Mountain rescue and civil protection services need to carry ropes, radios and medical supplies to people whom a crew can't reach quickly on foot. They buy by joint tender and want a 15-inch long-range quadcopter, flown by radio from the picture of its own nose camera (FPV). Crews already hold the batteries, 915 MHz radio control and 5.8 GHz analogue video receivers, and these stay in use. The load hangs on two 20 mm straps of its own. Crews repair the aircraft themselves, often at a field base, in dust and wind but dry weather.

It is a middle-priced working tool: bids are compared on price, but also on repair. The maker has the usual machining, sheet-metal, casting, moulding, printing and circuit-board suppliers, and buys standard electrical and mechanical parts. None of them works carbon fibre.

| Need | Target or limit |
|---|---|
| Yearly volume | 1,000 |
| Payload | 7 kg |
| Propeller diameter | 15 inch (381 mm) |
| Battery | 8-cell lithium, 29.6 V, 20 Ah, up to 3 kg and 200 x 110 x 75 mm, XT90 plug |
| Mass without battery | at most 2.5 kg |
| Length and width over the turning propellers | at most 950 mm each |
| Thrust for 2 s in a gust, fully loaded | at least 1.5 times take-off weight |
| Hover, fully loaded | at least 10 min |
| Video in open ground | 2 km, screw-on SMA antenna |
| Camera angle, set by hand | level to at least 25° up |
| Change of a broken arm with its motor | 15 min, one person, hand tools |
| Air temperature | -10 to 40 °C |

---

**What has to be lifted**

I start with the weight. With an airframe near 2.3 kg, a 3 kg pack and 7 kg of payload, take-off mass is about 12.3 kg, or 121 N. Each rotor holds 30 N in a hover. The gust target asks for 1.5 times that, 45 N. I aim for 55 N, because wind and a tilted aircraft both eat into the reserve. That 55 N at the end of an arm is also the load case for the frame.

**Where the rotors and the pack go**

The pack has to sit on top, since the payload hangs below. It then stands beside the propellers at their own height, and its corners decide the motor spacing. With only 30 mm between propeller tips, the motors would be 411 mm apart and a blade would strike the corner of the largest pack. At 457 mm apart, 323.5 mm from the middle, the blades pass that corner by 26 mm and each other by 76 mm.

The arms make a square X. A plus layout with the same spacing would sweep 647 + 381 = 1,028 mm from nose to tail, over the limit, and put an arm in front of the camera. The X sweeps 838 mm.

**Arms that one person can change**

Carbon plate would be the obvious frame material, but none of the suppliers works it. That leaves aluminium, as tube or plate. A 20 x 1 mm tube is over five times as stiff in bending as the arm I choose. But it needs clamps at the root and a mount at the motor, it raises the deck by 12 mm, and if it turns in its clamps the rotor tilts. I take a flat arm of 7075-T6, 21 mm wide and 8 mm thick, and accept that it is softer.

Seven pockets from below leave a 1.2 mm skin on top, where the motor leads lie. They save about 53 g an arm, 210 g in all. At 55 N the highest stress is about 100 MPa, in the pocket between the two root bolts (11.4 N m on a section modulus of 115 mm³). The alloy yields near 500 MPa, five times as much, but the load of a hard landing has still to be worked out. The motor rises about 7 mm: 55 x 237³ / (3 x 71,000 x 490).

The arms are gripped between a deck and a bottom plate, both 2 mm 6061-T6. Two M4 bolts 31 mm apart hold each arm, and the bolt of a standoff passes through it too. The arm's inner end presses down with 55 x 251.5 / 31 = 446 N, so the two plates work as a pair, tied by the bolts. I haven't yet calculated their stress, or the flex that they add at the motor; both are due before release. Clinch nuts in the deck take the M4 bolts, so nobody has to reach a spanner under the electronics. A key in the middle sets how far each arm slides in. To change an arm, the crew unplugs its motor connector, takes out three bolts from below and pulls it straight out. Each arm has a standoff hole on both sides, so one spare fits all four corners.

The top plate carries the pack. It is 2.5 mm phenolic laminate, lighter than aluminium and an insulator over the boards. Eight turned standoffs hold it 26 mm above the deck. Rubber pads 2 mm thick keep the pack off the screw heads, which stand 1.65 mm high. Two straps hold the pack down.

**Turning a 15-inch propeller**

A gear would allow a smaller motor, but it adds wear and four gearboxes to maintain. I drive the propellers directly. At 55 N the three-blade propeller turns at an estimated 7,500 rpm and takes 1.4 N m. Thrust goes with speed squared, so a loaded hover needs about 5,500 rpm, where I estimate 0.73 N m.

A 42 x 14 mm stator wound for 400 rpm/V gives 0.024 N m/A. Its rated 0.9 N m takes 38 A and its peak 1.4 N m takes 58 A, where the controller limits it. All four motors have these same margins.

The motor base is turned from 6061 and carries two 686 bearings, 19 mm between centres. Thrust pulls the shaft upwards; an end screw and washer pass it to the lower inner ring, and the outer ring bears on a shoulder. An O-ring preloads the pair in the same direction. Only the outer rings are pressed, so the whole bell lifts off once the end screw is out. The bell is a turned aluminium cap with open spokes for cooling air, pressed into a steel ring that carries the magnets' flux.

The propellers are moulded in PA6-GF30, two of each hand. At a few thousand a year with spares, a mould for each hand pays. The hub is cored to keep its walls even, and the bore is reamed after moulding.

**Current, heat and wiring**

A loaded hover takes 4 x 0.73 N m x 576 rad/s = 1,680 W at the shafts, and with losses about 70 A from the pack. All motors at their limit would draw 190 A through a plug rated at 90 A. The flight controller therefore allows that for 3 s, then holds the current to 90 A.

The speed controller lies lowest in the stack. The transistors under it press through soft pads on two aluminium bars lying on the deck, so the frame sheds the heat in the propellers' wash. I estimate 34 W and a 40 K rise at rated torque. The flight controller sits above it on rubber grommets.

Battery leads are 8 AWG, each in a woven polyester sleeve 0.5 mm thick, and run under the top plate. Each motor has three 16 AWG leads, tied along the arm at three places, with a three-pole connector at the root. The 12 V socket has five ways and the 5 V sockets four, so a 5 V lead can't be plugged into 12 V.

**Nose and tail**

The camera is a standard 19 mm unit between two laminate plates, clamped by four M2 screws. Two of them run in curved slots that stop the tilt at 0 and 30°. Friction is enough for an 8 g camera.

At the tail, one nylon-powder print holds the battery plug, video socket and receiver antenna. It springs onto the rear standoffs. The plug points up and back at 35°, and a screwed fork takes the pull of unplugging. The video transmitter gives 3 W. At 2 km the free-space loss is about 114 dB, which leaves -79 dBm at a receiver with plain antennas.

**Building it**

The clinch nuts go into the deck first. Key, bottom plate and deck are stacked on an 8 mm pin, then the arms slide in and are bolted. Motors come finished and are screwed on. Heat bars, boards, radios, standoffs, camera and tail follow, then the leads, the battery pair sleeved before it is soldered. The top plate goes on as a unit with its pads and straps, and the propellers come last.

**Check against the brief**

- Payload 7 kg: slots in the bottom plate take the two straps. To be tested under load.
- Propellers, 381 mm: met.
- Battery: the largest pack takes about 385 mm of each 500 mm strap, and the blades clear it by 26 mm. Met.
- Mass: 2,080 g in the specification. The sum of the pieces is somewhat higher, near 2.3 kg with leads, and still under 2.5 kg. To be weighed with the legs and the fuse that it still needs.
- Length and width over the propellers: met, 838 mm each.
- Gust thrust: 220 N against 121 N, or 1.82 times; 1.79 if the airframe weighs the full 2.5 kg. To be tested.
- Hover: 80% of 20 Ah at 70 A is 13.7 min. To be tested.
- Video at 2 km: to be tested. The socket is SMA.
- Radio control: the receiver works at the crews' 915 MHz; the buyer must be asked for the protocol.
- Camera: met, 0 to 30°.
- Arm change: three bolts and one connector. The 15 min are to be tested.
- Temperature: at 40 °C the board would reach about 80 °C. To be tested. At -10 °C the pack gives less charge and voltage, so hover and thrust need a test there too.
- Volume: nothing in the processes stands against 1,000 a year. Price: not costed, which must be done before a bid.

These weak spots stay open. The arms are soft and ring at an estimated 26 Hz, so the flight control must be tuned around that. After 3 s at full thrust, the 90 A limit leaves only about 1.2 times the hover thrust when fully loaded; how soon a second burst may follow is still to be calculated. The battery leads have no fuse, so a chafed lead could start a fire: both wear their sleeve from the plug to the speed controller. A short in these leads, should a sleeve wear through, or on the speed controller still has nothing to cut it off. A fuse that carries 90 A steadily and 190 A for 3 s has to be added at the plug. Boards and motors are open, so rain grounds the aircraft. Dust is a doubt too: the bearings are shielded, but grit can reach the 0.25 mm air gap and the boards. The boards need a protective coating, and a motor must be run in dust. It stands on its bolt heads, 2.2 mm off the floor, so the load has to hang free on its straps and be set down before landing. Coming down on the load could tip the aircraft with its blades turning, so the bottom plate needs splayed legs, clear of the arm bolts and taller than a load strapped close beneath it. That need is missed: the model has no legs. Their height depends on the largest load, whose size the brief doesn't give and the buyer has to tell. Their fastening has to be worked out too. With legs at the two ends of the bottom plate, the loaded aircraft would stress that plate to about 225 MPa just by standing (60 N x 60 mm on a section modulus of 16 mm³), and a hard landing would bend it. The legs and the fuse must be added before release, within the 0.2 kg or so left under the mass limit.

design.py (build123d, millimetres) builds the pieces and their assembly, and ends with product, the parts list, where each made piece names the folder of its shop programs. Its other words: bodies: what moves as one, the first standing still; joins: how the copies of a body hold; joints: a tree, each at 0 in the pose drawn; holds_by: the pair that keeps a setting, or hand, or load; stops: copies that meet at the end of a range; cables: drawn only; order: each copy with the way it comes from, and how far; show: about six seconds of the product at work; in_place: wound, tied or threaded where it sits; carries: the load of its use; yearly: how many are made in a year; spec: the ratings, loads, sizes and flows of such a product; drives: what moves each axis; tools: tool points with their payload; balances: it walks, flies, swims or balances. Part 1 of 2:

FILE: design.py
"""15-inch long-range FPV quadcopter: a plate frame, four 4214 outrunners and a two-board stack. +x is the nose."""

import functools
import math

from build123d import *


# ---------------------------------------------------------------- frame
MOTOR_R = 323.5  # middle of the aircraft to a rotor's axis
PLATE_T = 2.5  # top plate and camera plates
DECK_T = 2
ARM_T = 8
ARM_W = 21
BAY_H = 26  # clear height between deck and top plate
Z_BOTTOM = 2.2  # it stands on the heads of the arm bolts
Z_ARM = Z_BOTTOM + DECK_T
Z_DECK = Z_ARM + ARM_T
Z_BAY = Z_DECK + DECK_T
Z_TOP = Z_BAY + BAY_H
Z_PADS = Z_TOP + PLATE_T

M2_HOLE, M3_HOLE, M4_HOLE = 2.2, 3.2, 4.2
M3_NUT_HOLE, M4_NUT_HOLE = 4.2, 5.4  # for self-clinching nuts
M3_NUT_H, M4_NUT_H, NUT_SHANK = 1.5, 2, 0.9
STACK = 30.5  # the standard 30.5 x 30.5 board pattern
STACK_R = STACK / math.sqrt(2)
BOLT_R = (41, 72)  # arm bolts, along the arm

WAIST_X, WAIST_Y = 66, 61  # the widened middle of all three plates
NECK_X, NECK_Y, NECK_R = 77, 38, 18
NOSE_X, NOSE_Y = 148, 23  # standoffs
MID_X, MID_Y = 61, 55.5
TAIL_X, TAIL_Y = -142, 22
EAR = 4.5  # laminate round the end standoffs
NOSE_SHOULDER, TAIL_SHOULDER = 131, -122
BROW_X = 144  # the top plate's edge over the camera
STANDOFFS_MID = [(sx * MID_X, sy * MID_Y) for sx in (1, -1) for sy in (1, -1)]
STANDOFFS_END = [(x, sy * y) for x, y in ((NOSE_X, NOSE_Y), (TAIL_X, TAIL_Y)) for sy in (1, -1)]
STANDOFF_D, STANDOFF_TAP, STANDOFF_CHAMFER = 5, 9, 0.3
M3_CORE, M4_CORE = 2.5, 3.3

SLOT_W = 3
SIDE_SLOT_Y, SIDE_SLOT_L, SIDE_SLOT_X = 32.5, 34, (87, -90)
EDGE_SLOT_Y, EDGE_SLOT_L = 55.5, 25
STRAP_X = 35
DECK_STRAP_X = 32  # the deck's slots leave the outer arm nuts the metal that they need to clinch
WINDOW_Y, WINDOW_L, WINDOW_W = 31, 42, 8
SPINE_SLOT_X, SPINE_SLOT_L, SPINE_SLOT_W = 38, 25, 5
LEAD_SLOT_X, LEAD_SLOT_Y, LEAD_SLOT_L, LEAD_SLOT_W = -125, 13, 17, 8
PORT_X, PORT_Y, PORT_D = 71, 10, 7
MAST_X, MAST_Y, MAST_SLOT_X, MAST_SLOT_L = 107, 18, (101, 113), 10  # fixing holes and tie slots for an accessory
KEEL_Y, KEEL_X, KEEL_END_X, KEEL_END_Y = 26, 118, 137, 16  # the bottom plate's tongues
KEEL_WINDOW_X, KEEL_WINDOW = 98, (56, 28)
BELLY_WINDOW_Y, BELLY_WINDOW = 44, (34, 16)
LOAD_SLOT_X, LOAD_SLOT_Y, LOAD_SLOT_L = 48, 12, 25  # two pairs for a payload's straps, in the open bays between the arms
DECK_WINDOWS = [(92, 50, 42), (48, 22, 30), (-48, 22, 30), (-96, 22, 22)]  # x, length, width
CENTRE_HOLE = 8  # deck, key and bottom plate are stacked on a pin of this size

ROOT_NOSE, ROOT_TAPER, ROOT_NOSE_R = 18.5, 48.5, 4  # the wedge of an arm's root, which ends outside the stack screws
KEY_SIZE, KEY_PLAY, KEY_HOLE_R, KEY_HOLE_D = 52, 0.2, 16.5, 15
ARM_SKIN, POCKET_R = 1.2, 3.5
ARM_POCKETS = [(56.5, 20, 12), (113, 38, 8), (153, 38, 11), (193, 38, 13), (233, 38, 15), (273, 38, 16), (301, 14, 16)]  # along the arm, length, width
PAD_HALF, PAD_START, PAD_BACK, PAD_FRONT = 16, -34, -16, 13  # the motor pad, from the rotor's axis
GUARD_TIP, GUARD_R = 39, 3
MOTOR_PCD = 30  # four M4 on a 30 mm circle
PILOT_HOLE, PILOT_PLAY, PILOT_H = 16, 0.1, 1.5  # the motor's spigot in the arm

GRIP_X, GRIP_Y, GRIP_T = 38, (10, 46.5), 2
GRIP_L, GRIP_W, GRIP_WAIST, GRIP_LOBE = 54, 13, 7, 16

# ---------------------------------------------------------------- motor; heights from the arm's face
BELL_D = 49.6
RING_WALL = 2  # it carries the magnets' flux under 1.7 T
RING_BORE = BELL_D - 2 * RING_WALL
RING_Z, RING_H = 9, 21
STATOR_D, STATOR_H, STATOR_Z, SLOTS = 42, 14, 12.5, 12
STATOR_TOP = STATOR_Z + STATOR_H
YOKE_D, TOOTH_W, SHOE_X, SHOE_W = 23, 3.2, 19.5, 8.6
COIL_X, COIL_STEP, COIL_LAYERS = 12.3, 1.75, ((6.2, 18.6), (7.1, 20), (8, 21), (8.9, 20.2))  # width and height of each band of turns
AIR_GAP, MAGNETS, MAGNET_ARC, MAGNET_H = 0.25, 14, 21, 15
GLUE_GAP, STATOR_PLAY = 0.03, 0.06  # behind a magnet; on the diameter of the stator's seat
FOOT_D, FOOT_W, FOOT_H, FOOT_CORE_D, FOOT_FILLET = 38, 8.5, 6, 22, 4
BOSS_D, TUBE_D = 20, 17
BEARING_BORE, BEARING_D, BEARING_W, BEARING_RACE = 6, 13, 5, 8.2  # 686, shielded, with C3 clearance
BALL_D, BALL_PCD = 2, 9.5
SEAT_PRESS = 0.01  # only the outer rings are pressed
SEAT_BORE, SHOULDER_BORE = BEARING_D - SEAT_PRESS, 11.5
LOW_BEARING_Z, HIGH_BEARING_Z = 2.5, STATOR_TOP - BEARING_W
LEAD_IN = 0.3
CAP_Z = RING_Z + RING_H  # where the cap's rim meets the flux ring
SPIGOT_H, SPIGOT_BORE, SPIGOT_PRESS = 3, 42.6, 0.08
COMB_H, COMB_D, NOTCH_PLAY = 2.5, RING_BORE - 0.1, 0.3  # teeth under the spigot space the magnets; their play is in degrees
MAGNET_TOP = CAP_Z - SPIGOT_H
WEB_Z, RIM_Z, RIM_D, RIM_LAND = 31.5, 34, 44, 0.8
SEAT_Z, SEAT_D, SEAT_H = 37.5, 19, 2
SPOKES, SPOKE_W, VENT_D, VENT_CORNER = 4, 3.2, (21, 42), 2
SERRATIONS, SERRATION_DEPTH = 6, 0.3  # grooves across the propeller's seat
CAP_BORE, SHAFT_PRESS = 6.5, 0.03
SHIM_D, SHIM_T = 10, 0.5  # on the upper inner ring, to keep the O-ring off the shield
ORING_CORD, ORING_SQUEEZED = 2, 1.5  # it lifts the shaft, as thrust does, so the end washer always bears on the lower inner ring
SHAFT_Z, SHAFT_TOP, SHAFT_D = LOW_BEARING_Z, 59.5, 6
JOURNAL_D = 5.99  # it slides through both bearings
COLLAR_Z, COLLAR_D, THREAD_L = STATOR_TOP + SHIM_T + ORING_SQUEEZED, 9.8, 12
END_TAP, END_DRILL = 7, 9.5  # the M3 hole in the shaft's foot
END_WASHER_D, END_WASHER_T = 9, 0.8  # ISO 7093

# ---------------------------------------------------------------- propeller, 15 x 10
HUB_D, HUB_H, HUB_BORE, HUB_DRAFT, BLADES = 23, 13, 6.03, 0.5, 3
HUB_CORE_R, DIMPLE_D, DIMPLE_DEPTH = 7.6, 4, 1
HUB_POCKET_W, HUB_POCKET_ARC, HUB_POCKET_DEPTH = 3.6, 36, 9.8
ROOT_PIN, ROOT_GROOVE, ROOT_GROOVE_L = (7, -0.8), (20.5, 2.9), 23  # cores behind and under each root keep the walls even
NUT_FLANGE_D, NUT_FLANGE_T, NUT_HEX_H, NUT_COLLAR_H = 13, 1, 5.4, 1.8
CAMBER, TRAILING_LAND = 0.04, 0.7
BLADE = [  # radius; leading edge y, z; trailing edge y, z; thickness
    (5, 8, 8.4, -7.8, 4.4, 8),  # the root swells into the hub
    (10, 8.2, 9.6, -7.7, 4, 7),
    (16, 8.9, 12.4, -7.9, 3, 5.7),
    (26, 10.8, 16.4, -9, 1.7, 4.4),
    (42, 13.5, 20, -11.2, 1.4, 3.8),
    (60, 15.1, 20.4, -12.6, 2.4, 3.5),
    (80, 15.6, 19.2, -12.4, 4.4, 3.2),
    (102, 15.1, 17.6, -10.8, 6.6, 2.8),
    (126, 13.6, 16.2, -8.6, 8.5, 2.4),
    (150, 11.3, 15, -6.3, 10, 2),
    (170, 8.7, 14.2, -4.5, 11, 1.6),
    (182, 6.6, 13.8, -3.4, 11.6, 1.3),
    (188, 4.6, 13.4, -2.5, 11.9, 1.1),
    (190.5, 2.4, 13, -1.4, 12.2, 1),
]

ROTORS = [  # name, arm's angle, hand (1 anticlockwise from above), a blade's angle, a spoke's angle
    ("front right", -45, 1, 2.5, 25),
    ("rear right", -135, -1, 60, 35),
    ("rear left", 135, 1, 88, 10),
    ("front left", 45, -1, 96, 15),
]

# ---------------------------------------------------------------- camera
CAMERA_X, CAMERA_Z = 138, Z_BAY + BAY_H / 2
CAMERA_W, CAMERA_BACK, CAMERA_FRONT, LENS_D, LENS_FRONT = 19, 7.5, 6, 14, 14  # the 19 mm micro camera case
CAMERA_TILT, LOCK_R, CAMERA_TAP = 30, 5.5, 4  # its M2 threads are brass inserts
M2_WASHER_D, M2_WASHER_T = 5, 0.3  # ISO 7089, to bridge the slots
CHEEK_BACK, CHEEK_FRONT, CHEEK_NOTCH = -20, 8, 2  # the camera plate, from the pivot
CHEEK_Y = (CAMERA_W + PLATE_T) / 2
TAB_X, TAB_L, TAB_PLAY, RELIEF_D = -7, 12, 0.05, 1.8
CHEEK_PINCH = 0.08  # taller than the standoffs, so that the top plate clamps it
CHEEK_WINDOW_X, CHEEK_WINDOW = -13.5, (13, 6)

# ---------------------------------------------------------------- boards and radios
BOARD_T, BOARD_HOLE, BOARD_CORNER = 1.6, 4, 3
ESC_T, ESC_X, ESC_Y = 2, 50, 41  # thickness, half length and half width
PHASE_PITCH, PHASE_Y, PHASE_HOLE = 11, 37.8, 3
BATTERY_PAD_X, BATTERY_PAD_Y, BATTERY_HOLE = -42.5, 8.5, 5.5
FET_Y, FET_W, FET_BODY, FET_L, FET_H = 28, 9.9, 10.4, 11.7, 2.3  # the TOLL case
SINK_L, SINK_W, SINK_T, SINK_POCKET = 72, 15, 4, (8.5, 2.5)  # its pockets sit over two arm nuts
SINK_Y = BOLT_R[0] / math.sqrt(2)
GAP_PAD = (66, 10, 1.5)  # as cut; it is squeezed by a fifth
FC_SIZE = 42
GROMMET_D, GROMMET_FLANGE = 6, 1.5
SHORT_SPACER, LONG_SPACER, BOARD_NUT_H = 2, 6, 2.4
Z_ESC = Z_BAY + M3_NUT_H + LONG_SPACER
Z_FC = Z_ESC + ESC_T + BOARD_NUT_H + SHORT_SPACER + GROMMET_FLANGE
SOCKET_DEPTH, SOCKET_H, SOCKET_PITCH, PLUG_OUT = 4.3, 2.9, 1, 1.5  # JST SH, side entry
HARNESS_Y, CAMERA_SOCKET_Y, RX_SOCKET_Y, VTX_SOCKET_Y = 4.6, -6.4, 5, -5.5
SIGNAL_WAYS, VTX_WAYS = 4, 5  # the 12 V socket has a pin count of its own, so that no 5 V lead fits it
SOCKET_SETBACK, PLUG_GRIP = 0.6, 0.04
CAPACITOR_D, CAPACITOR_H, CAPACITOR_BASE, CAPACITOR_X, CAPACITOR_Y = 10, 12.5, (10.3, 2), 42, (22.5, 34)
VTX_X, VTX_SIZE, VTX_LUG_T, VTX_H, VTX_FIN_H, VTX_FINS = -96, 37, 3.5, 11, 4, 7
RX_X, RX_Y, RX_SIZE = -130, 8, (18, 12, 4)

# ---------------------------------------------------------------- tail holder; its sizes run from the rear standoffs' feet
PLUG_ANGLE, PLUG_ROOT = 35, (-18, 0, 23)
XT90_W, XT90_T, XT90_L, XT90_PITCH = 21, 10.5, 35, 11  # the XT90 plug
XT90_PLAY = 0.15  # on each side
NECK_DEPTH, RETAINER_W, RETAINER_LOW, RETAINER_HIGH, RETAINER_SCREW = 1, 39, -5, 10.5, (15.5, 5.5)  # a fork in the groove behind the plug's body takes the pull
INSERT_D, INSERT_L = 4, 5
SLEEVE_GRIP, SLEEVE_SLIT = 0.1, 1.5  # the slit sleeves spring on the standoffs
SLEEVE_D, HOLDER_L, HOLDER_WALL = 8.6, 22, 3
BLOCK_BACK, BLOCK_FRONT, BLOCK_ROOF, BLOCK_FLOOR, BLOCK_W = -4, 6, 12.5, -25, 27  # along and across the plug's axis
PLUG_FOOT, RETAINER_SEAT = BLOCK_BACK + 2, BLOCK_FRONT - PLATE_T
SMA_DROP, SMA_D, SMA_AF, SMA_WALL, SMA_L = 14.5, 6.35, 8, 2, 11  # SMA bulkhead socket, 1/4-36
CLIP_OUT, CLIP_DROP, CLIP_END, BOOM_W = 16, 26, 22, 5
CLIP_BORE, CLIP_WALL, CLIP_L, CLIP_GAP, CLIP_FLARE = 3.9, 1.2, 8, 3.6, 25
DIPOLE_L, DIPOLE_D, DIPOLE_HUB_D, DIPOLE_HUB_L, DIPOLE_BLOCK = 156, 1.4, 4, 48, (8, 5.5, 6)
BLOCK_PLAY = 0.15  # round the dipole's middle block, which two cheeks and a shelf keep from sliding and turning
COAX_HOLE, COAX_Y, COAX_Z = 2.4, 6.7, 8

# ---------------------------------------------------------------- leads and straps
LEAD_D, LEAD_PITCH = 3, 3.2  # 16 AWG silicone wire
BATTERY_LEAD_D = 7.5  # 8 AWG silicone wire of 6.5, in a woven sleeve 0.5 thick
TIE_R, TIE_W, TIE_T, TIE_HEAD = (137, 205, 278), 2.5, 1, (4.7, 5, 3.6)
MR60_W, MR60_T, MR60_BODY, MR60_SHEATH, MR60_PITCH = 20, 9, 18, 10, 5.5
MR60_LIFT = 2  # clear of the deck
MR60_PLACES = [(68, -80, -47), (-47, -74, -142), (-65, 80, 135), (43, 64, 30)]  # x, y and heading, as they hang in their leads
STRAP_W, STRAP_T, BUCKLE_WIRE = 20, 1.5, 1.6
STRAP_Y, STRAP_Z = EDGE_SLOT_Y - 1.1, -PLATE_T - 0.2  # where a strap turns under the top plate, from that plate's face
FRONT_LOOP = [(60, 14, 20), (54, 33, 30), (30, 47, 40), (-3, 41, 60), (-40, 22, 90), (-69, 11.5, 3), (-69, 4, 3)]  # y, z, bend radius
REAR_LOOP = [(54, 10, 12), (37, 22, 40), (0, 28, 150), (-42, 37, 40), (-78, 24.5, 3), (-77, 16, 3)]

ON_FLOOR = (Align.CENTER, Align.CENTER, Align.MIN)
HANGING = (Align.CENTER, Align.CENTER, Align.MAX)
SIDES = (1, -1)


# ================================================================ sketch helpers
def rounded(corners):
    """A face through corners (x, y, radius)."""
    with BuildSketch() as shape:
        face = Face(Wire.make_polygon([c[:2] for c in corners]))
        add(face if face.normal_at().Z > 0 else -face)
        for x, y, radius in corners:
            if radius:
                fillet(shape.vertices().sort_by_distance((x, y, 0))[0], radius)
    return shape.sketch


def both_sides(half):
    """Corners on the left of the x axis, and their images on the right."""
    return half + [(x, -y, radius) for x, y, radius in reversed(half) if y]


def polar(radius, angle):
    return radius * math.cos(math.radians(angle)), radius * math.sin(math.radians(angle))


def on_arms(radius):
    return [polar(radius, rotor[1]) for rotor in ROTORS]


def turned(profile):
    """A solid of revolution about z through points (radius, z)."""
    with BuildPart() as part:
        with BuildSketch(Plane.XZ):
            Polygon(*profile, align=None)
        revolve(axis=Axis.Z)
    return part.part


# ================================================================ frame
WAIST = [(NECK_X, NECK_Y, NECK_R), (WAIST_X, WAIST_Y, 5), (-WAIST_X, WAIST_Y, 5), (-NECK_X, NECK_Y, NECK_R)]
NOSE = [(NOSE_X + EAR, NOSE_Y + EAR, 4), (NOSE_SHOULDER + 8, NOSE_Y + EAR, 6), (NOSE_SHOULDER, NECK_Y, 4)]
TAIL = [(TAIL_SHOULDER, NECK_Y, 4), (TAIL_SHOULDER - 9, TAIL_Y + EAR, 6), (TAIL_X - EAR, TAIL_Y + EAR, 4), (TAIL_X - EAR, TAIL_Y - EAR, 4), (TAIL_X + 1, TAIL_Y - 11, 5)]


def body_plate_slots(strap_x):
    """The slots and holes that deck and top plate share."""
    with BuildSketch() as slots:
        with Locations([(x, side * SIDE_SLOT_Y) for x in SIDE_SLOT_X for side in SIDES]):
            SlotOverall(SIDE_SLOT_L, SLOT_W)
        with Locations([(x, side * EDGE_SLOT_Y) for x in (-strap_x, 0, strap_x) for side in SIDES]):
            SlotOverall(EDGE_SLOT_L, SLOT_W)
        with Locations([(CAMERA_X + TAB_X, side * CHEEK_Y) for side in SIDES]):
            Rectangle(TAB_L + TAB_PLAY, PLATE_T + TAB_PLAY)
            with GridLocations(TAB_L + TAB_PLAY - RELIEF_D, PLATE_T + TAB_PLAY, 2, 2):  # reliefs for the tab's corners
                Circle(RELIEF_D / 2)
        with Locations(STANDOFFS_MID + STANDOFFS_END):
            Circle(M3_HOLE / 2)
    return slots.sketch


def make_top_plate():
    outline = rounded(both_sides([(BROW_X, 13, 6), (NOSE_X + EAR, NOSE_Y - EAR, 4), *NOSE, *WAIST, *TAIL]))
    slots = body_plate_slots(STRAP_X)
    with BuildPart() as plate:
        with BuildSketch():
            add(outline)
            add(slots, mode=Mode.SUBTRACT)
            with Locations([(0, side * WINDOW_Y) for side in SIDES]):
                SlotOverall(WINDOW_L, WINDOW_W, mode=Mode.SUBTRACT)
            with GridLocations(SPINE_SLOT_X, 0, 3, 1):
                SlotOverall(SPINE_SLOT_L, SPINE_SLOT_W, mode=Mode.SUBTRACT)
            with Locations([(LEAD_SLOT_X, side * LEAD_SLOT_Y) for side in SIDES]):
                SlotOverall(LEAD_SLOT_L, LEAD_SLOT_W, rotation=90, mode=Mode.SUBTRACT)
            with Locations([(PORT_X, side * PORT_Y) for side in SIDES]):
                Circle(PORT_D / 2, mode=Mode.SUBTRACT)
            with Locations([(MAST_X, side * MAST_Y) for side in SIDES]):
                Circle(M3_HOLE / 2, mode=Mode.SUBTRACT)
            with Locations([(x, 0) for x in MAST_SLOT_X]):
                SlotOverall(MAST_SLOT_L, SLOT_W, rotation=90, mode=Mode.SUBTRACT)
        extrude(amount=PLATE_T)
    return plate.part


def make_deck():
    outline = rounded(both_sides([*NOSE, *WAIST, *TAIL]))
    slots = body_plate_slots(DECK_STRAP_X)
    with BuildPart() as deck:
        with BuildSketch():
            add(outline)
            add(slots, mode=Mode.SUBTRACT)
            with Locations([spot for radius in BOLT_R for spot in on_arms(radius)]):
                Circle(M4_NUT_HOLE / 2, mode=Mode.SUBTRACT)
            with Locations((0, 0), (VTX_X, 0)), GridLocations(STACK, STACK, 2, 2):
                Circle(M3_NUT_HOLE / 2, mode=Mode.SUBTRACT)
            Circle(CENTRE_HOLE / 2, mode=Mode.SUBTRACT)
            for x, length, width in DECK_WINDOWS:
                with Locations((x, 0)):
                    RectangleRounded(length, width, 5, mode=Mode.SUBTRACT)
        extrude(amount=DECK_T)
    return deck.part


def make_bottom_plate():
    quarter = [(KEEL_END_X, KEEL_END_Y, 3), (KEEL_X, KEEL_Y, 6), (WAIST_X + 5, KEEL_Y, 8), (WAIST_X, WAIST_Y, 5)]
    outline = rounded(both_sides(quarter + [(-x, y, radius) for x, y, radius in reversed(quarter)]))
    with BuildPart() as plate:
        with BuildSketch():
            add(outline)
            with Locations([spot for radius in BOLT_R for spot in on_arms(radius)]):
                Circle(M4_HOLE / 2, mode=Mode.SUBTRACT)
            with Locations(on_arms(STACK_R) + STANDOFFS_MID):
                Circle(M3_HOLE / 2, mode=Mode.SUBTRACT)
            Circle(CENTRE_HOLE / 2, mode=Mode.SUBTRACT)
            with GridLocations(2 * KEEL_WINDOW_X, 0, 2, 1):
                RectangleRounded(*KEEL_WINDOW, 5, mode=Mode.SUBTRACT)
            with GridLocations(0, 2 * BELLY_WINDOW_Y, 1, 2):
                RectangleRounded(*BELLY_WINDOW, 5, mode=Mode.SUBTRACT)
            with GridLocations(2 * LOAD_SLOT_X, 2 * LOAD_SLOT_Y, 2, 2):
                SlotOverall(LOAD_SLOT_L, 2 * SLOT_W, mode=Mode.SUBTRACT)
        extrude(amount=DECK_T)
    return plate.part


def arm_outline():
    return rounded(both_sides([
        (MOTOR_R + GUARD_TIP, 0, GUARD_R),
        (MOTOR_R + PAD_FRONT, PAD_HALF, 6),
        (MOTOR_R + PAD_BACK, PAD_HALF, 8),
        (MOTOR_R + PAD_START, ARM_W / 2, 25),
        (ROOT_TAPER, ARM_W / 2, 10),
        (ROOT_NOSE, 0, ROOT_NOSE_R),
    ]))


def make_arm():
    """One shape for all four, with a hole for the standoff's bolt on either side; it is fitted with its pockets downward. With its three bolts out, an arm pulls straight out."""
    outline = arm_outline()
    with BuildPart() as arm:
        with BuildSketch():
            add(outline)
            with Locations([(radius, 0) for radius in BOLT_R]):
                Circle(M4_HOLE / 2, mode=Mode.SUBTRACT)
            with Locations([((MID_X + MID_Y) / math.sqrt(2), side * (MID_X - MID_Y) / math.sqrt(2)) for side in SIDES]):
                Circle(M3_HOLE / 2, mode=Mode.SUBTRACT)
            with Locations((MOTOR_R, 0)):
                Circle(PILOT_HOLE / 2, mode=Mode.SUBTRACT)
                with PolarLocations(MOTOR_PCD / 2, 4, 45):
                    Circle(M4_HOLE / 2, mode=Mode.SUBTRACT)
        extrude(amount=ARM_T)
        with BuildSketch(Plane.XY.offset(ARM_SKIN)):
            for x, length, width in ARM_POCKETS:
                with Locations((x, 0)):
                    RectangleRounded(length, width, POCKET_R)
        extrude(amount=ARM_T, mode=Mode.SUBTRACT)
    return arm.part


def make_centre_key():
    seat = offset(arm_outline(), KEY_PLAY)
    with BuildPart() as key:
        with BuildSketch() as shape:
            Rectangle(KEY_SIZE, KEY_SIZE)
            with PolarLocations(0, 4, 45):
                add(seat, mode=Mode.SUBTRACT)
            fillet([v for v in shape.vertices() if max(abs(v.X), abs(v.Y)) > KEY_SIZE / 2 - 0.01], 1)
            Circle(CENTRE_HOLE / 2, mode=Mode.SUBTRACT)
            with PolarLocations(KEY_HOLE_R, 4):
                Circle(KEY_HOLE_D / 2, mode=Mode.SUBTRACT)
            with GridLocations(STACK, STACK, 2, 2):
                Circle(M3_HOLE / 2, mode=Mode.SUBTRACT)
        extrude(amount=ARM_T)
    return key.part


def make_camera_plate():
    """Its origin is the camera's pivot."""
    half = (BAY_H + CHEEK_PINCH) / 2
    outline = rounded(both_sides([(CHEEK_FRONT - CHEEK_NOTCH, 0, 20), (CHEEK_FRONT, half, 1), (CHEEK_BACK, half, 1)]))
    with BuildPart() as plate:
        with BuildSketch():
            add(outline)
            with Locations((TAB_X, 0)):
                RectangleRounded(TAB_L, BAY_H + 2 * DECK_T, 0.5)
                with GridLocations(TAB_L + RELIEF_D, 2 * half, 2, 2):  # reliefs, so that the shoulders seat
                    Circle(RELIEF_D / 2, mode=Mode.SUBTRACT)
            Circle(M2_HOLE / 2, mode=Mode.SUBTRACT)
            SlotArc(CenterArc((0, 0), LOCK_R, 181, CAMERA_TILT - 2, mode=Mode.PRIVATE), M2_HOLE, mode=Mode.SUBTRACT)
            with Locations((CHEEK_WINDOW_X, 0)):
                SlotOverall(*CHEEK_WINDOW, rotation=90, mode=Mode.SUBTRACT)
        extrude(amount=PLATE_T / 2, both=True)
    return plate.part


def make_standoff():
    with BuildPart() as post:
        Cylinder(STANDOFF_D / 2, BAY_H, align=ON_FLOOR)
        chamfer(post.edges().filter_by(GeomType.CIRCLE), STANDOFF_CHAMFER)
        Cylinder(M3_CORE / 2, BAY_H, align=ON_FLOOR, mode=Mode.SUBTRACT)
        with Locations((0, 0, 0), (0, 0, BAY_H - STANDOFF_TAP)):
            Cylinder(3 / 2, STANDOFF_TAP, align=ON_FLOOR, mode=Mode.SUBTRACT)
    return post.part


def grip_pad_corners():
    end, lobe, waist = GRIP_L / 2, GRIP_W / 2, GRIP_WAIST / 2
    quarter = [(end, lobe, 5), (end - GRIP_LOBE, lobe, 6), (end - GRIP_LOBE - 5, waist, 6)]
    return both_sides(quarter + [(-x, y, radius) for x, y, radius in reversed(quarter)])


def make_grip_pad():
    outline = rounded(grip_pad_corners())
    with BuildPart() as pad:
        extrude(outline, amount=GRIP_T)
    return pad.part


# ================================================================ motor
def foot_outline():
    """The motor base from below: four feet, with the leads' way between two of them."""
    with BuildSketch() as feet:
        Circle(FOOT_CORE_D / 2)
        with PolarLocations(0, 2, 45, 180):
            Rectangle(FOOT_D + 2, FOOT_W)
        fillet([v for v in feet.vertices() if math.hypot(v.X, v.Y) < FOOT_CORE_D / 2 + 0.01 and abs(v.Y) > 0.01], FOOT_FILLET)
        Circle(FOOT_D / 2, mode=Mode.INTERSECT)
    return feet.sketch


def make_motor_base():
    seat, tube, pilot, c = SEAT_BORE / 2, (TUBE_D - STATOR_PLAY) / 2, (PILOT_HOLE - PILOT_PLAY) / 2, LEAD_IN
    column = turned([
        (seat + c, -PILOT_H), (pilot - c, -PILOT_H), (pilot, c - PILOT_H), (pilot, 0), (BOSS_D / 2, 0), (BOSS_D / 2, STATOR_Z), (tube, STATOR_Z), (tube, STATOR_TOP - c), (tube - c, STATOR_TOP),
        (seat + c, STATOR_TOP), (seat, STATOR_TOP - c), (seat, HIGH_BEARING_Z), (SHOULDER_BORE / 2, HIGH_BEARING_Z),
        (SHOULDER_BORE / 2, LOW_BEARING_Z + BEARING_W), (seat, LOW_BEARING_Z + BEARING_W), (seat, c - PILOT_H),
    ])
    feet = foot_outline()
    with BuildPart() as base:
        with BuildSketch():
            add(feet)
            Circle(BOSS_D / 2 - 1, mode=Mode.SUBTRACT)
            with PolarLocations(MOTOR_PCD / 2, 4, 45):
                Circle(4 / 2, mode=Mode.SUBTRACT)
        extrude(amount=FOOT_H)
        add(column)
    return base.part


def vent_outlines():
    with BuildSketch() as vents:
        Circle(VENT_D[1] / 2)
        Circle(VENT_D[0] / 2, mode=Mode.SUBTRACT)
        with PolarLocations(VENT_D[1] / 4, SPOKES):
            Rectangle(VENT_D[1] / 2 + 2, SPOKE_W, mode=Mode.SUBTRACT)
        fillet(vents.vertices(), VENT_CORNER)
    return vents.sketch


def make_bell_cap():
    bore, spigot, comb, low, c = CAP_BORE / 2, (RING_BORE + SPIGOT_PRESS) / 2, COMB_D / 2, MAGNET_TOP - COMB_H, LEAD_IN
    blank = turned([
        (bore, WEB_Z + c), (bore + c, WEB_Z), (SPIGOT_BORE / 2, WEB_Z), (SPIGOT_BORE / 2, low),
        (comb - c, low), (comb, low + c), (comb, MAGNET_TOP), (spigot, MAGNET_TOP + c), (spigot, CAP_Z),
        (BELL_D / 2, CAP_Z), (BELL_D / 2, CAP_Z + RIM_LAND), (RIM_D / 2, RIM_Z), (SEAT_D / 2, SEAT_Z - SEAT_H), (SEAT_D / 2, SEAT_Z), (bore, SEAT_Z),
    ])
    vents = vent_outlines()
    with BuildPart() as notch:
        with BuildSketch(Plane.XZ), Locations((SPIGOT_BORE / 2, MAGNET_TOP)):
            Rectangle(BELL_D - SPIGOT_BORE, COMB_H + 1, align=(Align.CENTER, Align.MAX))
        revolve(axis=Axis.Z, revolution_arc=MAGNET_ARC + NOTCH_PLAY)
    with BuildPart() as cap:
        add(blank)
        with PolarLocations(0, MAGNETS, -NOTCH_PLAY / 2):
            add(notch.part, mode=Mode.SUBTRACT)
        extrude(vents, amount=SEAT_Z, mode=Mode.SUBTRACT)
        with PolarLocations(0, SERRATIONS, 0, 180), Locations((0, 0, SEAT_Z)):
            Box(SEAT_D + 2, SERRATION_DEPTH * math.sqrt(2), SERRATION_DEPTH * math.sqrt(2), rotation=(45, 0, 0), mode=Mode.SUBTRACT)
    return cap.part


def make_flux_ring():
    with BuildPart() as ring:
        Cylinder(BELL_D / 2, RING_H, align=ON_FLOOR)
        Cylinder(RING_BORE / 2, RING_H, align=ON_FLOOR, mode=Mode.SUBTRACT)
        chamfer(ring.edges().filter_by(GeomType.CIRCLE).group_by(Axis.Z)[-1].sort_by(SortBy.RADIUS)[0], LEAD_IN)
    return ring.part


def shaft_profile(stock=0.0):
    """From the foot to the tip, as (radius, z); stock is left on what is ground."""
    journal, seat, c = JOURNAL_D / 2 + stock, (CAP_BORE + SHAFT_PRESS) / 2 + stock, LEAD_IN
    return [
        (journal - c, SHAFT_Z), (journal, SHAFT_Z + c), (journal, COLLAR_Z), (COLLAR_D / 2, COLLAR_Z), (COLLAR_D / 2, WEB_Z), (seat, WEB_Z),
        (seat, SEAT_Z - 0.8), (SHAFT_D / 2, SEAT_Z - 0.2), (SHAFT_D / 2, SHAFT_TOP - 0.7), (SHAFT_D / 2 - 0.7, SHAFT_TOP),
    ]


def make_motor_shaft():
    blank = turned([(0, SHAFT_Z), *shaft_profile(), (0, SHAFT_TOP)])
    with BuildPart() as shaft:
        add(blank)
        with Locations((0, 0, SHAFT_Z)):
            Cylinder(3 / 2, END_TAP, align=ON_FLOOR, mode=Mode.SUBTRACT)
            Cylinder(M3_CORE / 2, END_DRILL, align=ON_FLOOR, mode=Mode.SUBTRACT)
    return shaft.part


def make_stator_core():
    with BuildPart() as core:
        with BuildSketch():
            with PolarLocations(SHOE_X / 2, SLOTS):
                Rectangle(SHOE_X, TOOTH_W)
            with PolarLocations(SHOE_X + 1, SLOTS):
                Rectangle(2, SHOE_W)
            Circle(YOKE_D / 2)
            Circle(STATOR_D / 2, mode=Mode.INTERSECT)
            Circle(TUBE_D / 2, mode=Mode.SUBTRACT)
        extrude(amount=STATOR_H)
        chamfer(core.edges().filter_by(GeomType.CIRCLE).filter_by(lambda e: e.radius < YOKE_D / 2 - 1), LEAD_IN)
    return core.part


def make_winding():
    with BuildPart() as coil:
        for k, (width, height) in enumerate(COIL_LAYERS):
            with BuildSketch(Plane.YZ.offset(COIL_X + k * COIL_STEP)), Locations((0, STATOR_H / 2)):
                SlotOverall(height, width, rotation=90)
                Rectangle(TOOTH_W, STATOR_H, mode=Mode.SUBTRACT)
            extrude(amount=COIL_STEP)
    with BuildPart() as winding:
        with PolarLocations(0, SLOTS):
            add(coil.part)
        with BuildSketch(Plane.XY.offset(-2.8)):  # the links from coil to coil
            Circle(COIL_X + 1.5)
            Circle(COIL_X + 0.5, mode=Mode.SUBTRACT)
        extrude(amount=1.4)
    return winding.part


def make_magnet():  # magnetised along its radius, inward or outward
    inner, outer = STATOR_D / 2 + AIR_GAP, RING_BORE / 2 - GLUE_GAP
    with BuildPart() as magnet:
        with BuildSketch(Plane.XZ), Locations(((inner + outer) / 2, MAGNET_H / 2)):
            Rectangle(outer - inner, MAGNET_H)
        revolve(axis=Axis.Z, revolution_arc=MAGNET_ARC)
    return magnet.part


# ================================================================ propeller
def blade_rows():
    """The blade's sections, with one more on the smooth curve between each two, so that its edges run fair."""
    ends = [[2 * a - b for a, b in zip(*pair)] for pair in (BLADE[:2], BLADE[:-3:-1])]
    run, rows = [ends[0], *BLADE, ends[1]], []
    for k, row in enumerate(BLADE[:-1]):
        rows += [row, [(9 * (b + c) - a - e) / 16 for a, b, c, e in zip(*run[k:k + 4])]]
    return [*rows, BLADE[-1]]


def mean_line(row, u, hand):
    """The point of a blade's camber line at u, from 0 at the leading edge to 1 at the trailing edge."""
    radius, lead_y, lead_z, trail_y, trail_z, _ = row
    chord = math.hypot(lead_y - trail_y, lead_z - trail_z)
    return Vector(radius, hand * (lead_y + (trail_y - lead_y) * u), lead_z + (trail_z - lead_z) * u + 4 * CAMBER * chord * u * (1 - u))


def aerofoil(row, hand):
    """A NACA four-digit section, its thickness set off upright so that both mould halves draw, with a land at the trailing edge."""
    _, lead_y, lead_z, trail_y, trail_z, thickness = row
    upright = math.hypot(1, (lead_z - trail_z) / (lead_y - trail_y))
    points = []
    for k in range(-12, 13):
        u = (k / 12) ** 2
        naca = 5 * (0.2969 * math.sqrt(u) - 0.126 * u - 0.3516 * u**2 + 0.2843 * u**3 - 0.1036 * u**4)
        half = (thickness - TRAILING_LAND * 0.55) * naca + TRAILING_LAND / 2 * math.sqrt(u)
        points.append(mean_line(row, u, hand) + Vector(0, 0, math.copysign(half * upright, k)))
    return Wire([Edge.make_spline(points, parameters=list(range(25))), Edge.make_line(points[-1], points[0])])


@functools.cache
def propeller_body(hand):
    """Hub and blades, before the hub is cored."""
    blade = Solid.make_loft([aerofoil(row, hand) for row in blade_rows()])
    with BuildPart() as body:
        Cone(HUB_D / 2, HUB_D / 2 - HUB_H * math.tan(math.radians(HUB_DRAFT)), HUB_H, rotation=(0, 0, 180 / BLADES), align=ON_FLOOR)
        with PolarLocations(0, BLADES):
            add(blade)
    return body.part


def hub_dimples():
    """One at each blade's root, in the hub's upper face."""
    with BuildPart() as dimples:
        with BuildSketch(Plane.XY.offset(HUB_H - DIMPLE_DEPTH)), PolarLocations(HUB_CORE_R, BLADES):
            Circle(DIMPLE_D / 2)
        extrude(amount=DIMPLE_DEPTH, taper=-2 * HUB_DRAFT)
    return dimples.part


def hub_pockets(hand):
    """Cored from below: pockets between the blades, a hole behind each root, and a groove that runs out under the blade."""
    with BuildPart() as pockets:
        with BuildSketch():
            with PolarLocations(0, BLADES, 180 / BLADES):
                SlotArc(CenterArc((0, 0), HUB_CORE_R, -HUB_POCKET_ARC / 2, HUB_POCKET_ARC, mode=Mode.PRIVATE), HUB_POCKET_W)
            with PolarLocations(0, BLADES):
                with Locations((ROOT_PIN[0], hand * ROOT_PIN[1])):
                    Circle(HUB_POCKET_W / 2)
                with Locations((ROOT_GROOVE[0], hand * ROOT_GROOVE[1])):
                    SlotOverall(ROOT_GROOVE_L, HUB_POCKET_W)
        extrude(amount=HUB_POCKET_DEPTH, taper=2 * HUB_DRAFT)
        fillet(pockets.edges().group_by(Axis.Z)[-1], 1.2)
    return pockets.part


def propeller(hand):
    body, dimples, pockets = propeller_body(hand), hub_dimples(), hub_pockets(hand)
    with BuildPart() as part:
        add(body)
        Cylinder(HUB_BORE / 2, HUB_H, align=ON_FLOOR, mode=Mode.SUBTRACT)
        add(dimples, mode=Mode.SUBTRACT)
        add(pockets, mode=Mode.SUBTRACT)
    return part.part


def make_propeller_ccw():
    return propeller(1)


def make_propeller_cw():
    return propeller(-1)


# ================================================================ tail
PLUG_WAY = Vector(-math.cos(math.radians(PLUG_ANGLE)), 0, math.sin(math.radians(PLUG_ANGLE)))
PLUG_PLANE = Plane(PLUG_ROOT, x_dir=(0, -1, 0), z_dir=PLUG_WAY)
RETAINER_SPOTS = [(side * RETAINER_SCREW[0], RETAINER_SCREW[1]) for side in SIDES]


def by_plug(along, across):
    """x and z in the tail holder of a point given along and across the plug's axis."""
    point = PLUG_PLANE.from_local_coords((0, across, along))
    return point.X, point.Z


def xt90_outline():
    """As on every XT90, the square side (+x) is the plus pole and takes the red lead; the chamfered side is minus."""
    x, y = XT90_W / 2, XT90_T / 2
    return rounded(both_sides([(x, y, 1), (2.5 - x, y, 0), (-x, y - 2.5, 0)]))


def clip_section(lips):
    """Round the dipole's hub, open toward +y: a cradle, or a clip whose lips end in a flared mouth."""
    bore, outer, gap = CLIP_BORE / 2, CLIP_BORE / 2 + CLIP_WALL, CLIP_GAP / 2
    throat = math.sqrt(bore**2 - gap**2)
    flare = gap + (outer - throat) * math.tan(math.radians(CLIP_FLARE))
    with BuildSketch() as section:
        Circle(outer)
        Circle(bore if lips else DIPOLE_HUB_D / 2, mode=Mode.SUBTRACT)
        if lips:
            Polygon((-gap, throat), (gap, throat), (flare, outer), (-flare, outer), align=None, mode=Mode.SUBTRACT)
        else:
            Rectangle(2 * outer, outer, align=(Align.CENTER, Align.MIN), mode=Mode.SUBTRACT)
    return section.sketch


def make_tail_holder():
    height = BAY_H - 0.1
    eave, ridge = by_plug(BLOCK_BACK, BLOCK_ROOF), by_plug(BLOCK_FRONT, BLOCK_ROOF)
    cheek = rounded([(0, 0, 0), (0, height, 0), (eave[0], height, 0), (*eave, 1), (*ridge, 1), (-HOLDER_L, by_plug(BLOCK_FRONT, 1.6)[1], 2), (-HOLDER_L, 0, 2)])
    bay = rounded([(1, -1, 0), (1, eave[1] + 1, 0), (*by_plug(BLOCK_BACK, BLOCK_ROOF + 1), 0), (*by_plug(BLOCK_BACK, -4), 0), (HOLDER_WALL - HOLDER_L, 14, 0), (HOLDER_WALL - HOLDER_L, -1, 0)])
    nose = rounded([(*by_plug(BLOCK_BACK, 0), 0), (*by_plug(BLOCK_FRONT, 0), 0), (*by_plug(BLOCK_FRONT, BLOCK_FLOOR), 0), (*by_plug(BLOCK_BACK + 1.5, BLOCK_FLOOR), 0), (HOLDER_WALL - HOLDER_L, 0, 0)])
    cradle_r, block_y, shelf = CLIP_BORE / 2 + CLIP_WALL, DIPOLE_BLOCK[0] / 2 + BLOCK_PLAY, CLIP_DROP + DIPOLE_BLOCK[1] / 2 + BLOCK_PLAY
    boom = rounded([(*by_plug(*corner), 0) for corner in ((BLOCK_FRONT, BLOCK_FLOOR), (BLOCK_FRONT, BLOCK_FLOOR + BOOM_W), (CLIP_OUT - 2.2, BOOM_W / 2 - CLIP_DROP - 0.6), (CLIP_OUT - 2.2, -shelf - CLIP_WALL))])
    plug, cradle, clip = offset(xt90_outline(), XT90_PLAY), clip_section(False), clip_section(True)
    dipole = Plane(PLUG_PLANE.from_local_coords((0, -CLIP_DROP, CLIP_OUT)), x_dir=PLUG_PLANE.y_dir, z_dir=PLUG_PLANE.x_dir)
    with BuildPart() as holder:
        with BuildSketch(Plane.XZ):
            add(cheek)
        extrude(amount=TAIL_Y + 1, both=True)
        with BuildSketch(Plane.XZ):
            add(bay)
        extrude(amount=TAIL_Y + 1 - HOLDER_WALL, both=True, mode=Mode.SUBTRACT)
        with BuildSketch(Plane.XZ):
            add(nose)
        extrude(amount=BLOCK_W / 2, both=True)
        with GridLocations(0, 2 * TAIL_Y, 1, 2):  # slit sleeves on the standoffs, with a lead-in below
            Cylinder(SLEEVE_D / 2, height, align=ON_FLOOR)
            Cylinder((STANDOFF_D - SLEEVE_GRIP) / 2, height, align=ON_FLOOR, mode=Mode.SUBTRACT)
            Cone(STANDOFF_D / 2 + 0.5, STANDOFF_D / 2 - 0.5, 2, align=ON_FLOOR, mode=Mode.SUBTRACT)
            Box(SLEEVE_D, SLEEVE_SLIT, height, align=(Align.MIN, Align.CENTER, Align.MIN), mode=Mode.SUBTRACT)
        for side in SIDES:  # booms, cradles and clips for the dipole
            with BuildSketch(Plane.XZ.offset(side * BLOCK_W / 2)):
                add(boom)
            extrude(amount=-side * BOOM_W)
            for section, start, end in ((cradle, block_y, CLIP_END - CLIP_L), (clip, CLIP_END - CLIP_L, CLIP_END)):
                with BuildSketch(dipole.offset(side * start)):
                    add(section)
                extrude(amount=side * (end - start))
        with BuildSketch(dipole), Locations((CLIP_DROP - shelf, 0)):  # the shelf under its middle block
            Rectangle(CLIP_WALL, cradle_r, align=(Align.MAX, Align.MAX))
        extrude(amount=BLOCK_W / 2, both=True)
        with BuildSketch(PLUG_PLANE.offset(PLUG_FOOT)):  # the plug's pocket, with a ledge behind it
            add(plug)
        extrude(amount=XT90_L, mode=Mode.SUBTRACT)
        with BuildSketch(PLUG_PLANE):
            SlotOverall(XT90_W - 2, XT90_T - 2)
        extrude(amount=-10, mode=Mode.SUBTRACT)
        with BuildSketch(PLUG_PLANE.offset(RETAINER_SEAT)), Locations((0, RETAINER_LOW - 0.3)):  # the retainer's recess
            Rectangle(RETAINER_W + 0.6, 2 * BLOCK_ROOF, align=(Align.CENTER, Align.MIN))
        extrude(amount=2 * PLATE_T, mode=Mode.SUBTRACT)
        with BuildSketch(PLUG_PLANE.offset(RETAINER_SEAT)), Locations(RETAINER_SPOTS):
            Circle(INSERT_D / 2)
        extrude(amount=-INSERT_L - 1.5, mode=Mode.SUBTRACT)
        with BuildSketch(PLUG_PLANE.offset(BLOCK_FRONT - SMA_WALL)), Locations((0, -SMA_DROP)):
            RegularPolygon(SMA_AF / 2 + 0.15, 6, major_radius=False, rotation=30)
        extrude(amount=-30, mode=Mode.SUBTRACT)
        with Locations(PLUG_PLANE), Locations((0, -SMA_DROP, BLOCK_FRONT)):
            Cylinder(SMA_D / 2 + 0.15, 2 * SMA_WALL, mode=Mode.SUBTRACT)
        with Locations((-HOLDER_L - 4, COAX_Y, COAX_Z)):
            Cylinder(COAX_HOLE / 2, HOLDER_L, rotation=(0, 90, 0), mode=Mode.SUBTRACT)
    return holder.part


def make_plug_retainer():
    """A fork that slides down into the plug's groove; its origin is on the plug's axis."""
    inner, crotch, outer = XT90_W / 2 - NECK_DEPTH + XT90_PLAY, XT90_T / 2 - NECK_DEPTH + XT90_PLAY, RETAINER_W / 2
    half = [(inner, crotch, 1.5), (inner, RETAINER_LOW, 1), (inner + 5, RETAINER_LOW, 2), (outer, 2, 4), (outer, RETAINER_HIGH, 3)]
    outline = rounded(half + [(-x, y, radius) for x, y, radius in reversed(half)])
    with BuildPart() as fork:
        with BuildSketch():
            add(outline)
            with Locations(RETAINER_SPOTS):
                Circle(M3_HOLE / 2, mode=Mode.SUBTRACT)
        extrude(amount=PLATE_T)
    return fork.part


def make_battery_plug():
    outline = xt90_outline()
    mouth = offset(outline, -1)
    with BuildPart() as plug:
        extrude(outline, amount=XT90_L - PLUG_FOOT)
        with BuildSketch(plug.faces().sort_by(Axis.Z)[-1]):
            add(mouth)
            with GridLocations(XT90_PITCH, 0, 2, 1):  # the two pins
                Circle(4.5 / 2, mode=Mode.SUBTRACT)
        extrude(amount=-11, mode=Mode.SUBTRACT)
        with Locations([(0, side * XT90_T / 2, z) for side in SIDES for z in (13, 15.5, 18)]):  # finger grooves
            Box(XT90_W - 8, 0.8, 1.2, mode=Mode.SUBTRACT)
        with BuildSketch(Plane.XY.offset(RETAINER_SEAT - PLUG_FOOT)):  # the groove between body and sheath
            Rectangle(XT90_W, XT90_T)
            RectangleRounded(XT90_W - 2 * NECK_DEPTH, XT90_T - 2 * NECK_DEPTH, 3, mode=Mode.SUBTRACT)
        extrude(amount=PLATE_T + XT90_PLAY, mode=Mode.SUBTRACT)
    return plug.part


def make_sma_socket():
    with BuildPart() as socket:
        with BuildSketch():
            RegularPolygon(SMA_AF / 2, 6, major_radius=False, rotation=30)
        extrude(amount=-2)
        Cylinder(SMA_D / 2, SMA_L, align=ON_FLOOR)
        Cylinder(3.5 / 2, 7, align=HANGING)
        with Locations((0, 0, SMA_L)):
            Cylinder(4.6 / 2, 2, align=HANGING, mode=Mode.SUBTRACT)
    return socket.part


def make_receiver_antenna():
    with BuildPart() as dipole:
        Cylinder(DIPOLE_D / 2, DIPOLE_L, rotation=(0, 90, 0))
        Cylinder(DIPOLE_HUB_D / 2, DIPOLE_HUB_L, rotation=(0, 90, 0))
        Box(*DIPOLE_BLOCK)
    return dipole.part


# ================================================================ boards and radios
PHASE_PADS = [((k - 2.5) * PHASE_PITCH, side * PHASE_Y) for side in SIDES for k in range(6)]
CAPACITOR_SPOTS = [(end * CAPACITOR_X, side * y) for end in SIDES for side in SIDES for y in CAPACITOR_Y]
ESC_CORNERS = both_sides([(ESC_X, ESC_Y, BOARD_CORNER), (-ESC_X, ESC_Y, BOARD_CORNER)])
FC_CORNERS = both_sides([(FC_SIZE / 2, FC_SIZE / 2, BOARD_CORNER), (-FC_SIZE / 2, FC_SIZE / 2, BOARD_CORNER)])


def make_speed_controller():
    outline = rounded(ESC_CORNERS)
    with BuildPart() as board:
        with BuildSketch():
            add(outline)
            with GridLocations(STACK, STACK, 2, 2):
                Circle(M3_HOLE / 2, mode=Mode.SUBTRACT)
            with Locations(PHASE_PADS):
                Circle(PHASE_HOLE / 2, mode=Mode.SUBTRACT)
            with Locations([(BATTERY_PAD_X, side * BATTERY_PAD_Y) for side in SIDES]):
                Circle(BATTERY_HOLE / 2, mode=Mode.SUBTRACT)
        extrude(amount=ESC_T)
    return board.part


def make_flight_controller():
    outline = rounded(FC_CORNERS)
    with BuildPart() as board:
        with BuildSketch():
            add(outline)
            with GridLocations(STACK, STACK, 2, 2):
                Circle(BOARD_HOLE / 2, mode=Mode.SUBTRACT)
        extrude(amount=BOARD_T)
    return board.part


def signal_socket(ways):
    """Its mouth is at the origin and faces +x."""
    with BuildPart() as socket:
        Box(SOCKET_DEPTH, ways * SOCKET_PITCH + 2, SOCKET_H, align=(Align.MAX, Align.CENTER, Align.MIN))
        with Locations((0, 0, SOCKET_H / 2)):
            Box(6, ways * SOCKET_PITCH + 0.8, SOCKET_H - 1, mode=Mode.SUBTRACT)
    return socket.part


def signal_plug(ways):
    with BuildPart() as plug:
        with Locations((0, 0, SOCKET_H / 2)):
            Box(3, ways * SOCKET_PITCH + 0.8 + PLUG_GRIP, SOCKET_H - 1, align=(Align.MAX, Align.CENTER, Align.CENTER))
            Box(PLUG_OUT, ways * SOCKET_PITCH + 2, SOCKET_H - 0.4, align=(Align.MIN, Align.CENTER, Align.CENTER))
    return plug.part


def make_capacitor():
    """A surface-mount can on its square base."""
    side, height = CAPACITOR_BASE
    with BuildPart() as capacitor:
        Cylinder(CAPACITOR_D / 2, CAPACITOR_H, align=ON_FLOOR)
        fillet(capacitor.edges().sort_by(Axis.Z)[-1], 0.5)
        Box(side, side, height, align=ON_FLOOR)
    return capacitor.part


def make_transistor():
    """The drain's tab is toward +y, the leads toward -y."""
    with BuildPart() as transistor:
        with Locations((0, (FET_L - FET_BODY) / 2 - 0.2, 0)):
            Box(FET_W, FET_BODY, FET_H, align=ON_FLOOR)
        Box(FET_W - 0.7, FET_L, 0.5, align=ON_FLOOR)
    return transistor.part

def make_heat_sink():
    """A bar under a row of transistors. It lies on the deck, in thermal paste, so that deck and arms shed the heat in the propellers' wash."""
    with BuildPart() as bar:
        Box(SINK_L, SINK_W, SINK_T, align=ON_FLOOR)
        with GridLocations(2 * SINK_Y, 0, 2, 1):
            Cylinder(SINK_POCKET[0] / 2, SINK_POCKET[1], align=ON_FLOOR, mode=Mode.SUBTRACT)
    return bar.part


def make_thermal_pad():
    with BuildPart() as pad:
        Box(*GAP_PAD, align=ON_FLOOR)
    return pad.part


def make_video_transmitter():
    with BuildPart() as unit:
        with BuildSketch():
            RectangleRounded(VTX_SIZE, VTX_SIZE, 3)
            with GridLocations(STACK, STACK, 2, 2):
                Circle(M3_HOLE / 2, mode=Mode.SUBTRACT)
        extrude(amount=VTX_H)
        with Locations((0, 0, VTX_LUG_T)), GridLocations(VTX_SIZE - 2, VTX_SIZE - 2, 2, 2):  # room for the screws
            Box(11.5, 11.5, VTX_H, align=ON_FLOOR, mode=Mode.SUBTRACT)
        with Locations((0, 0, VTX_H)), GridLocations(0, 3, 1, VTX_FINS):
            Box(VTX_SIZE, 1.8, VTX_FIN_H, align=HANGING, mode=Mode.SUBTRACT)
    return unit.part


def make_receiver():
    with BuildPart() as unit:
        Box(*RX_SIZE, align=ON_FLOOR)
        fillet(unit.edges().filter_by(Axis.X), 1.2)
    return unit.part


def make_camera():
    with BuildPart() as camera:
        with BuildSketch(Plane.YZ.offset(-CAMERA_BACK)):
            RectangleRounded(CAMERA_W, CAMERA_W, 2)
        extrude(amount=CAMERA_BACK + CAMERA_FRONT)
        with BuildSketch(Plane.YZ):
            Circle(LENS_D / 2 - 1)
        extrude(amount=LENS_FRONT)
        with BuildSketch(Plane.YZ.offset(LENS_FRONT)):
            Circle(LENS_D / 2)
        extrude(amount=-5)
        chamfer(camera.faces().sort_by(Axis.X)[-1].edges(), 0.6)
        with Locations([(x, side * (CAMERA_W - CAMERA_TAP) / 2, 0) for x in (0, -LOCK_R) for side in SIDES]):
            Cylinder(2 / 2, CAMERA_TAP, rotation=(90, 0, 0), mode=Mode.SUBTRACT)
    return camera.part


def make_lens_glass():
    with BuildPart() as glass:
        with BuildSketch():
            with BuildLine():
                Polyline((0, 5), (0, 0), (1, 0))
                RadiusArc((1, 0), (0, 5), -13)
            make_face()
        revolve(axis=Axis.X)
    return glass.part


# ================================================================ leads and straps
def make_motor_connector():
    """The mated pair, along x."""
    with BuildPart() as pair:
        with BuildSketch(Plane.YZ):
            RectangleRounded(MR60_W, MR60_T, 3)
        extrude(amount=MR60_BODY / 2, both=True)
        with BuildSketch(Plane.YZ):  # the seam between plug and socket
            Rectangle(MR60_W, MR60_T)
            RectangleRounded(MR60_W - 0.6, MR60_T - 0.6, 2.7, mode=Mode.SUBTRACT)
        extrude(amount=0.15, both=True, mode=Mode.SUBTRACT)
    return pair.part


def make_connector_sheath():
    with BuildPart() as sheath:
        with BuildSketch(Plane.YZ.offset(MR60_BODY / 2)):
            RectangleRounded(MR60_W, MR60_T, 3)
        extrude(amount=MR60_SHEATH)
        chamfer(sheath.faces().sort_by(Axis.X)[-1].edges(), 1)
        with BuildSketch(Plane.YZ.offset(MR60_BODY / 2)), GridLocations(MR60_PITCH, 0, 3, 1):
            Circle(LEAD_D / 2 + 0.5)
        extrude(amount=MR60_SHEATH, mode=Mode.SUBTRACT)
    return sheath.part


def make_cable_tie():
    """Drawn tight round an arm and its three leads; the origin is on the arm's upper face."""
    edge, crown = ARM_W / 2, LEAD_D + 0.1
    inside = rounded([(-edge, -ARM_T, 0), (edge, -ARM_T, 0), (edge, 0, 0), (LEAD_PITCH + 0.8, crown + 0.2, 2), (-LEAD_PITCH - 0.8, crown + 0.2, 2), (-edge, 0, 0)])
    outside = offset(inside, TIE_T)
    with BuildPart() as tie:
        with BuildSketch(Plane.YZ):
            add(outside)
        extrude(amount=TIE_W / 2, both=True)
        with Locations((0, edge + TIE_HEAD[1] / 2, 0.8)):
            Box(*TIE_HEAD)
        with BuildSketch(Plane.YZ):
            add(inside)
        extrude(amount=TIE_W, both=True, mode=Mode.SUBTRACT)
    return tie.part


def strap(loop):
    inside = rounded([(-STRAP_Y, STRAP_Z, 0.5), (STRAP_Y, STRAP_Z, 0.5), (STRAP_Y, 1.5, 3), *loop, (-STRAP_Y, 2.6, 1.7)])
    outside = offset(inside, STRAP_T)
    with BuildPart() as band:
        with BuildSketch(Plane.YZ):
            add(outside)
            add(inside, mode=Mode.SUBTRACT)
        extrude(amount=STRAP_W / 2, both=True)
    return band.part


def make_front_strap():
    return strap(FRONT_LOOP)


def make_rear_strap():
    return strap(REAR_LOOP)


def make_strap_ring():
    with BuildSketch() as loop:
        RectangleRounded(STRAP_W + 2 * BUCKLE_WIRE, STRAP_T + BUCKLE_WIRE + 0.3, 1.5)
    path = loop.wire()
    with BuildPart() as ring:
        with BuildSketch(Plane(path @ 0, z_dir=path % 0)):
            Circle(BUCKLE_WIRE / 2)
        sweep(path=path)
    return ring.part


def ring_place(x, loop):
    """The ring sits on the strap's fold, square to it."""
    (y0, z0, _), (y1, z1, _) = loop[-2:]
    middle = (x, (y0 + y1) / 2 - STRAP_T / 2, Z_PADS + (z0 + z1) / 2)
    return Location(Plane(middle, x_dir=(1, 0, 0), z_dir=(0, y0 - y1, z0 - z1)))


# ================================================================ standard parts
def screw(d, length, head_d, head_h, key, button):
    crown = [(head_d / 2, 0.15 * head_h), (0.44 * head_d, 0.45 * head_h), (0.37 * head_d, 0.75 * head_h), (0.27 * head_d, head_h)]
    barrel = [(head_d / 2, 0.9 * head_h), (0.45 * head_d, head_h)]
    blank = turned([(0, -length), (0.38 * d, -length), (d / 2, 0.12 * d - length), (d / 2, 0), (head_d / 2, 0), *(crown if button else barrel), (0, head_h)])
    with BuildPart() as part:
        add(blank)
        with BuildSketch(Plane.XY.offset(head_h)):
            RegularPolygon(key / 2, 6, major_radius=False)
        extrude(amount=-0.55 * head_h, mode=Mode.SUBTRACT)
    return part.part


def button_screw(d, length):
    """ISO 7380."""
    return screw(d, length, 1.9 * d, 0.55 * d, {3: 2, 4: 2.5}[d], True)


def cap_screw(d, length):
    """ISO 4762, M2."""
    return screw(d, length, 1.9 * d, d, 0.75 * d, False)


def hex_nut(d, across, height, collar=0.0):
    corner = across / math.sqrt(3)
    bevel = (corner - across / 2) * 0.8
    blank = turned([(d / 2, 0), (across / 2, 0), (corner, bevel), (corner, height - bevel), (across / 2, height), (d / 2, height)])
    with BuildPart() as nut:
        with BuildSketch():
            RegularPolygon(across / 2, 6, major_radius=False)
        extrude(amount=height)
        add(blank, mode=Mode.INTERSECT)
        if collar:
            with Locations((0, 0, height)):
                Cone(0.47 * across, 0.4 * across, collar, align=ON_FLOOR)
                Cylinder(d / 2, collar, align=ON_FLOOR, mode=Mode.SUBTRACT)
    return nut.part


def make_propeller_nut():
    """The flange spreads the clamp over the nylon hub."""
    hexagon = hex_nut(SHAFT_D, 10, NUT_HEX_H, NUT_COLLAR_H)
    flange = turned([(SHAFT_D / 2, 0), (NUT_FLANGE_D / 2, 0), (NUT_FLANGE_D / 2, NUT_FLANGE_T), (SHAFT_D / 2, 2 * NUT_FLANGE_T)])
    with BuildPart() as nut:
        add(hexagon)
        add(flange)
    return nut.part


def press_nut(d, body_d, height, hole):
    """Self-clinching."""
    return turned([(d / 2, -NUT_SHANK), (hole / 2, -NUT_SHANK), (hole / 2, 0), (body_d / 2, 0), (body_d / 2, height), (d / 2, height)])


def sleeve(outer, bore, length):
    return turned([(bore / 2, 0), (outer / 2, 0), (outer / 2, length), (bore / 2, length)])


def make_bearing_outer_ring():
    r, c = BEARING_D / 2, LEAD_IN
    shield = BEARING_RACE / 2 + 0.1
    ring = turned([(shield, c), (r - 1, c), (r - 1, 0), (r - 0.2, 0), (r, 0.2), (r, BEARING_W - 0.2), (r - 0.2, BEARING_W), (r - 1, BEARING_W), (r - 1, BEARING_W - c), (shield, BEARING_W - c)])
    with BuildPart() as outer:
        add(ring)
        with Locations((0, 0, BEARING_W / 2)):  # the row of balls, as one ring
            Torus(BALL_PCD / 2, BALL_D / 2)
    return outer.part


def make_bearing_inner_ring():
    r = BEARING_BORE / 2
    ring = turned([(r + 0.2, 0), (BEARING_RACE / 2, 0), (BEARING_RACE / 2, BEARING_W), (r + 0.2, BEARING_W), (r, BEARING_W - 0.2), (r, 0.2)])
    with BuildPart() as inner:
        add(ring)
        with Locations((0, 0, BEARING_W / 2)):  # the balls' groove
            Torus(BALL_PCD / 2, BALL_D / 2 + 0.01, mode=Mode.SUBTRACT)
    return inner.part


def make_o_ring():
    with BuildPart() as ring:
        Torus((SHAFT_D + ORING_CORD) / 2, ORING_CORD / 2)
    return ring.part
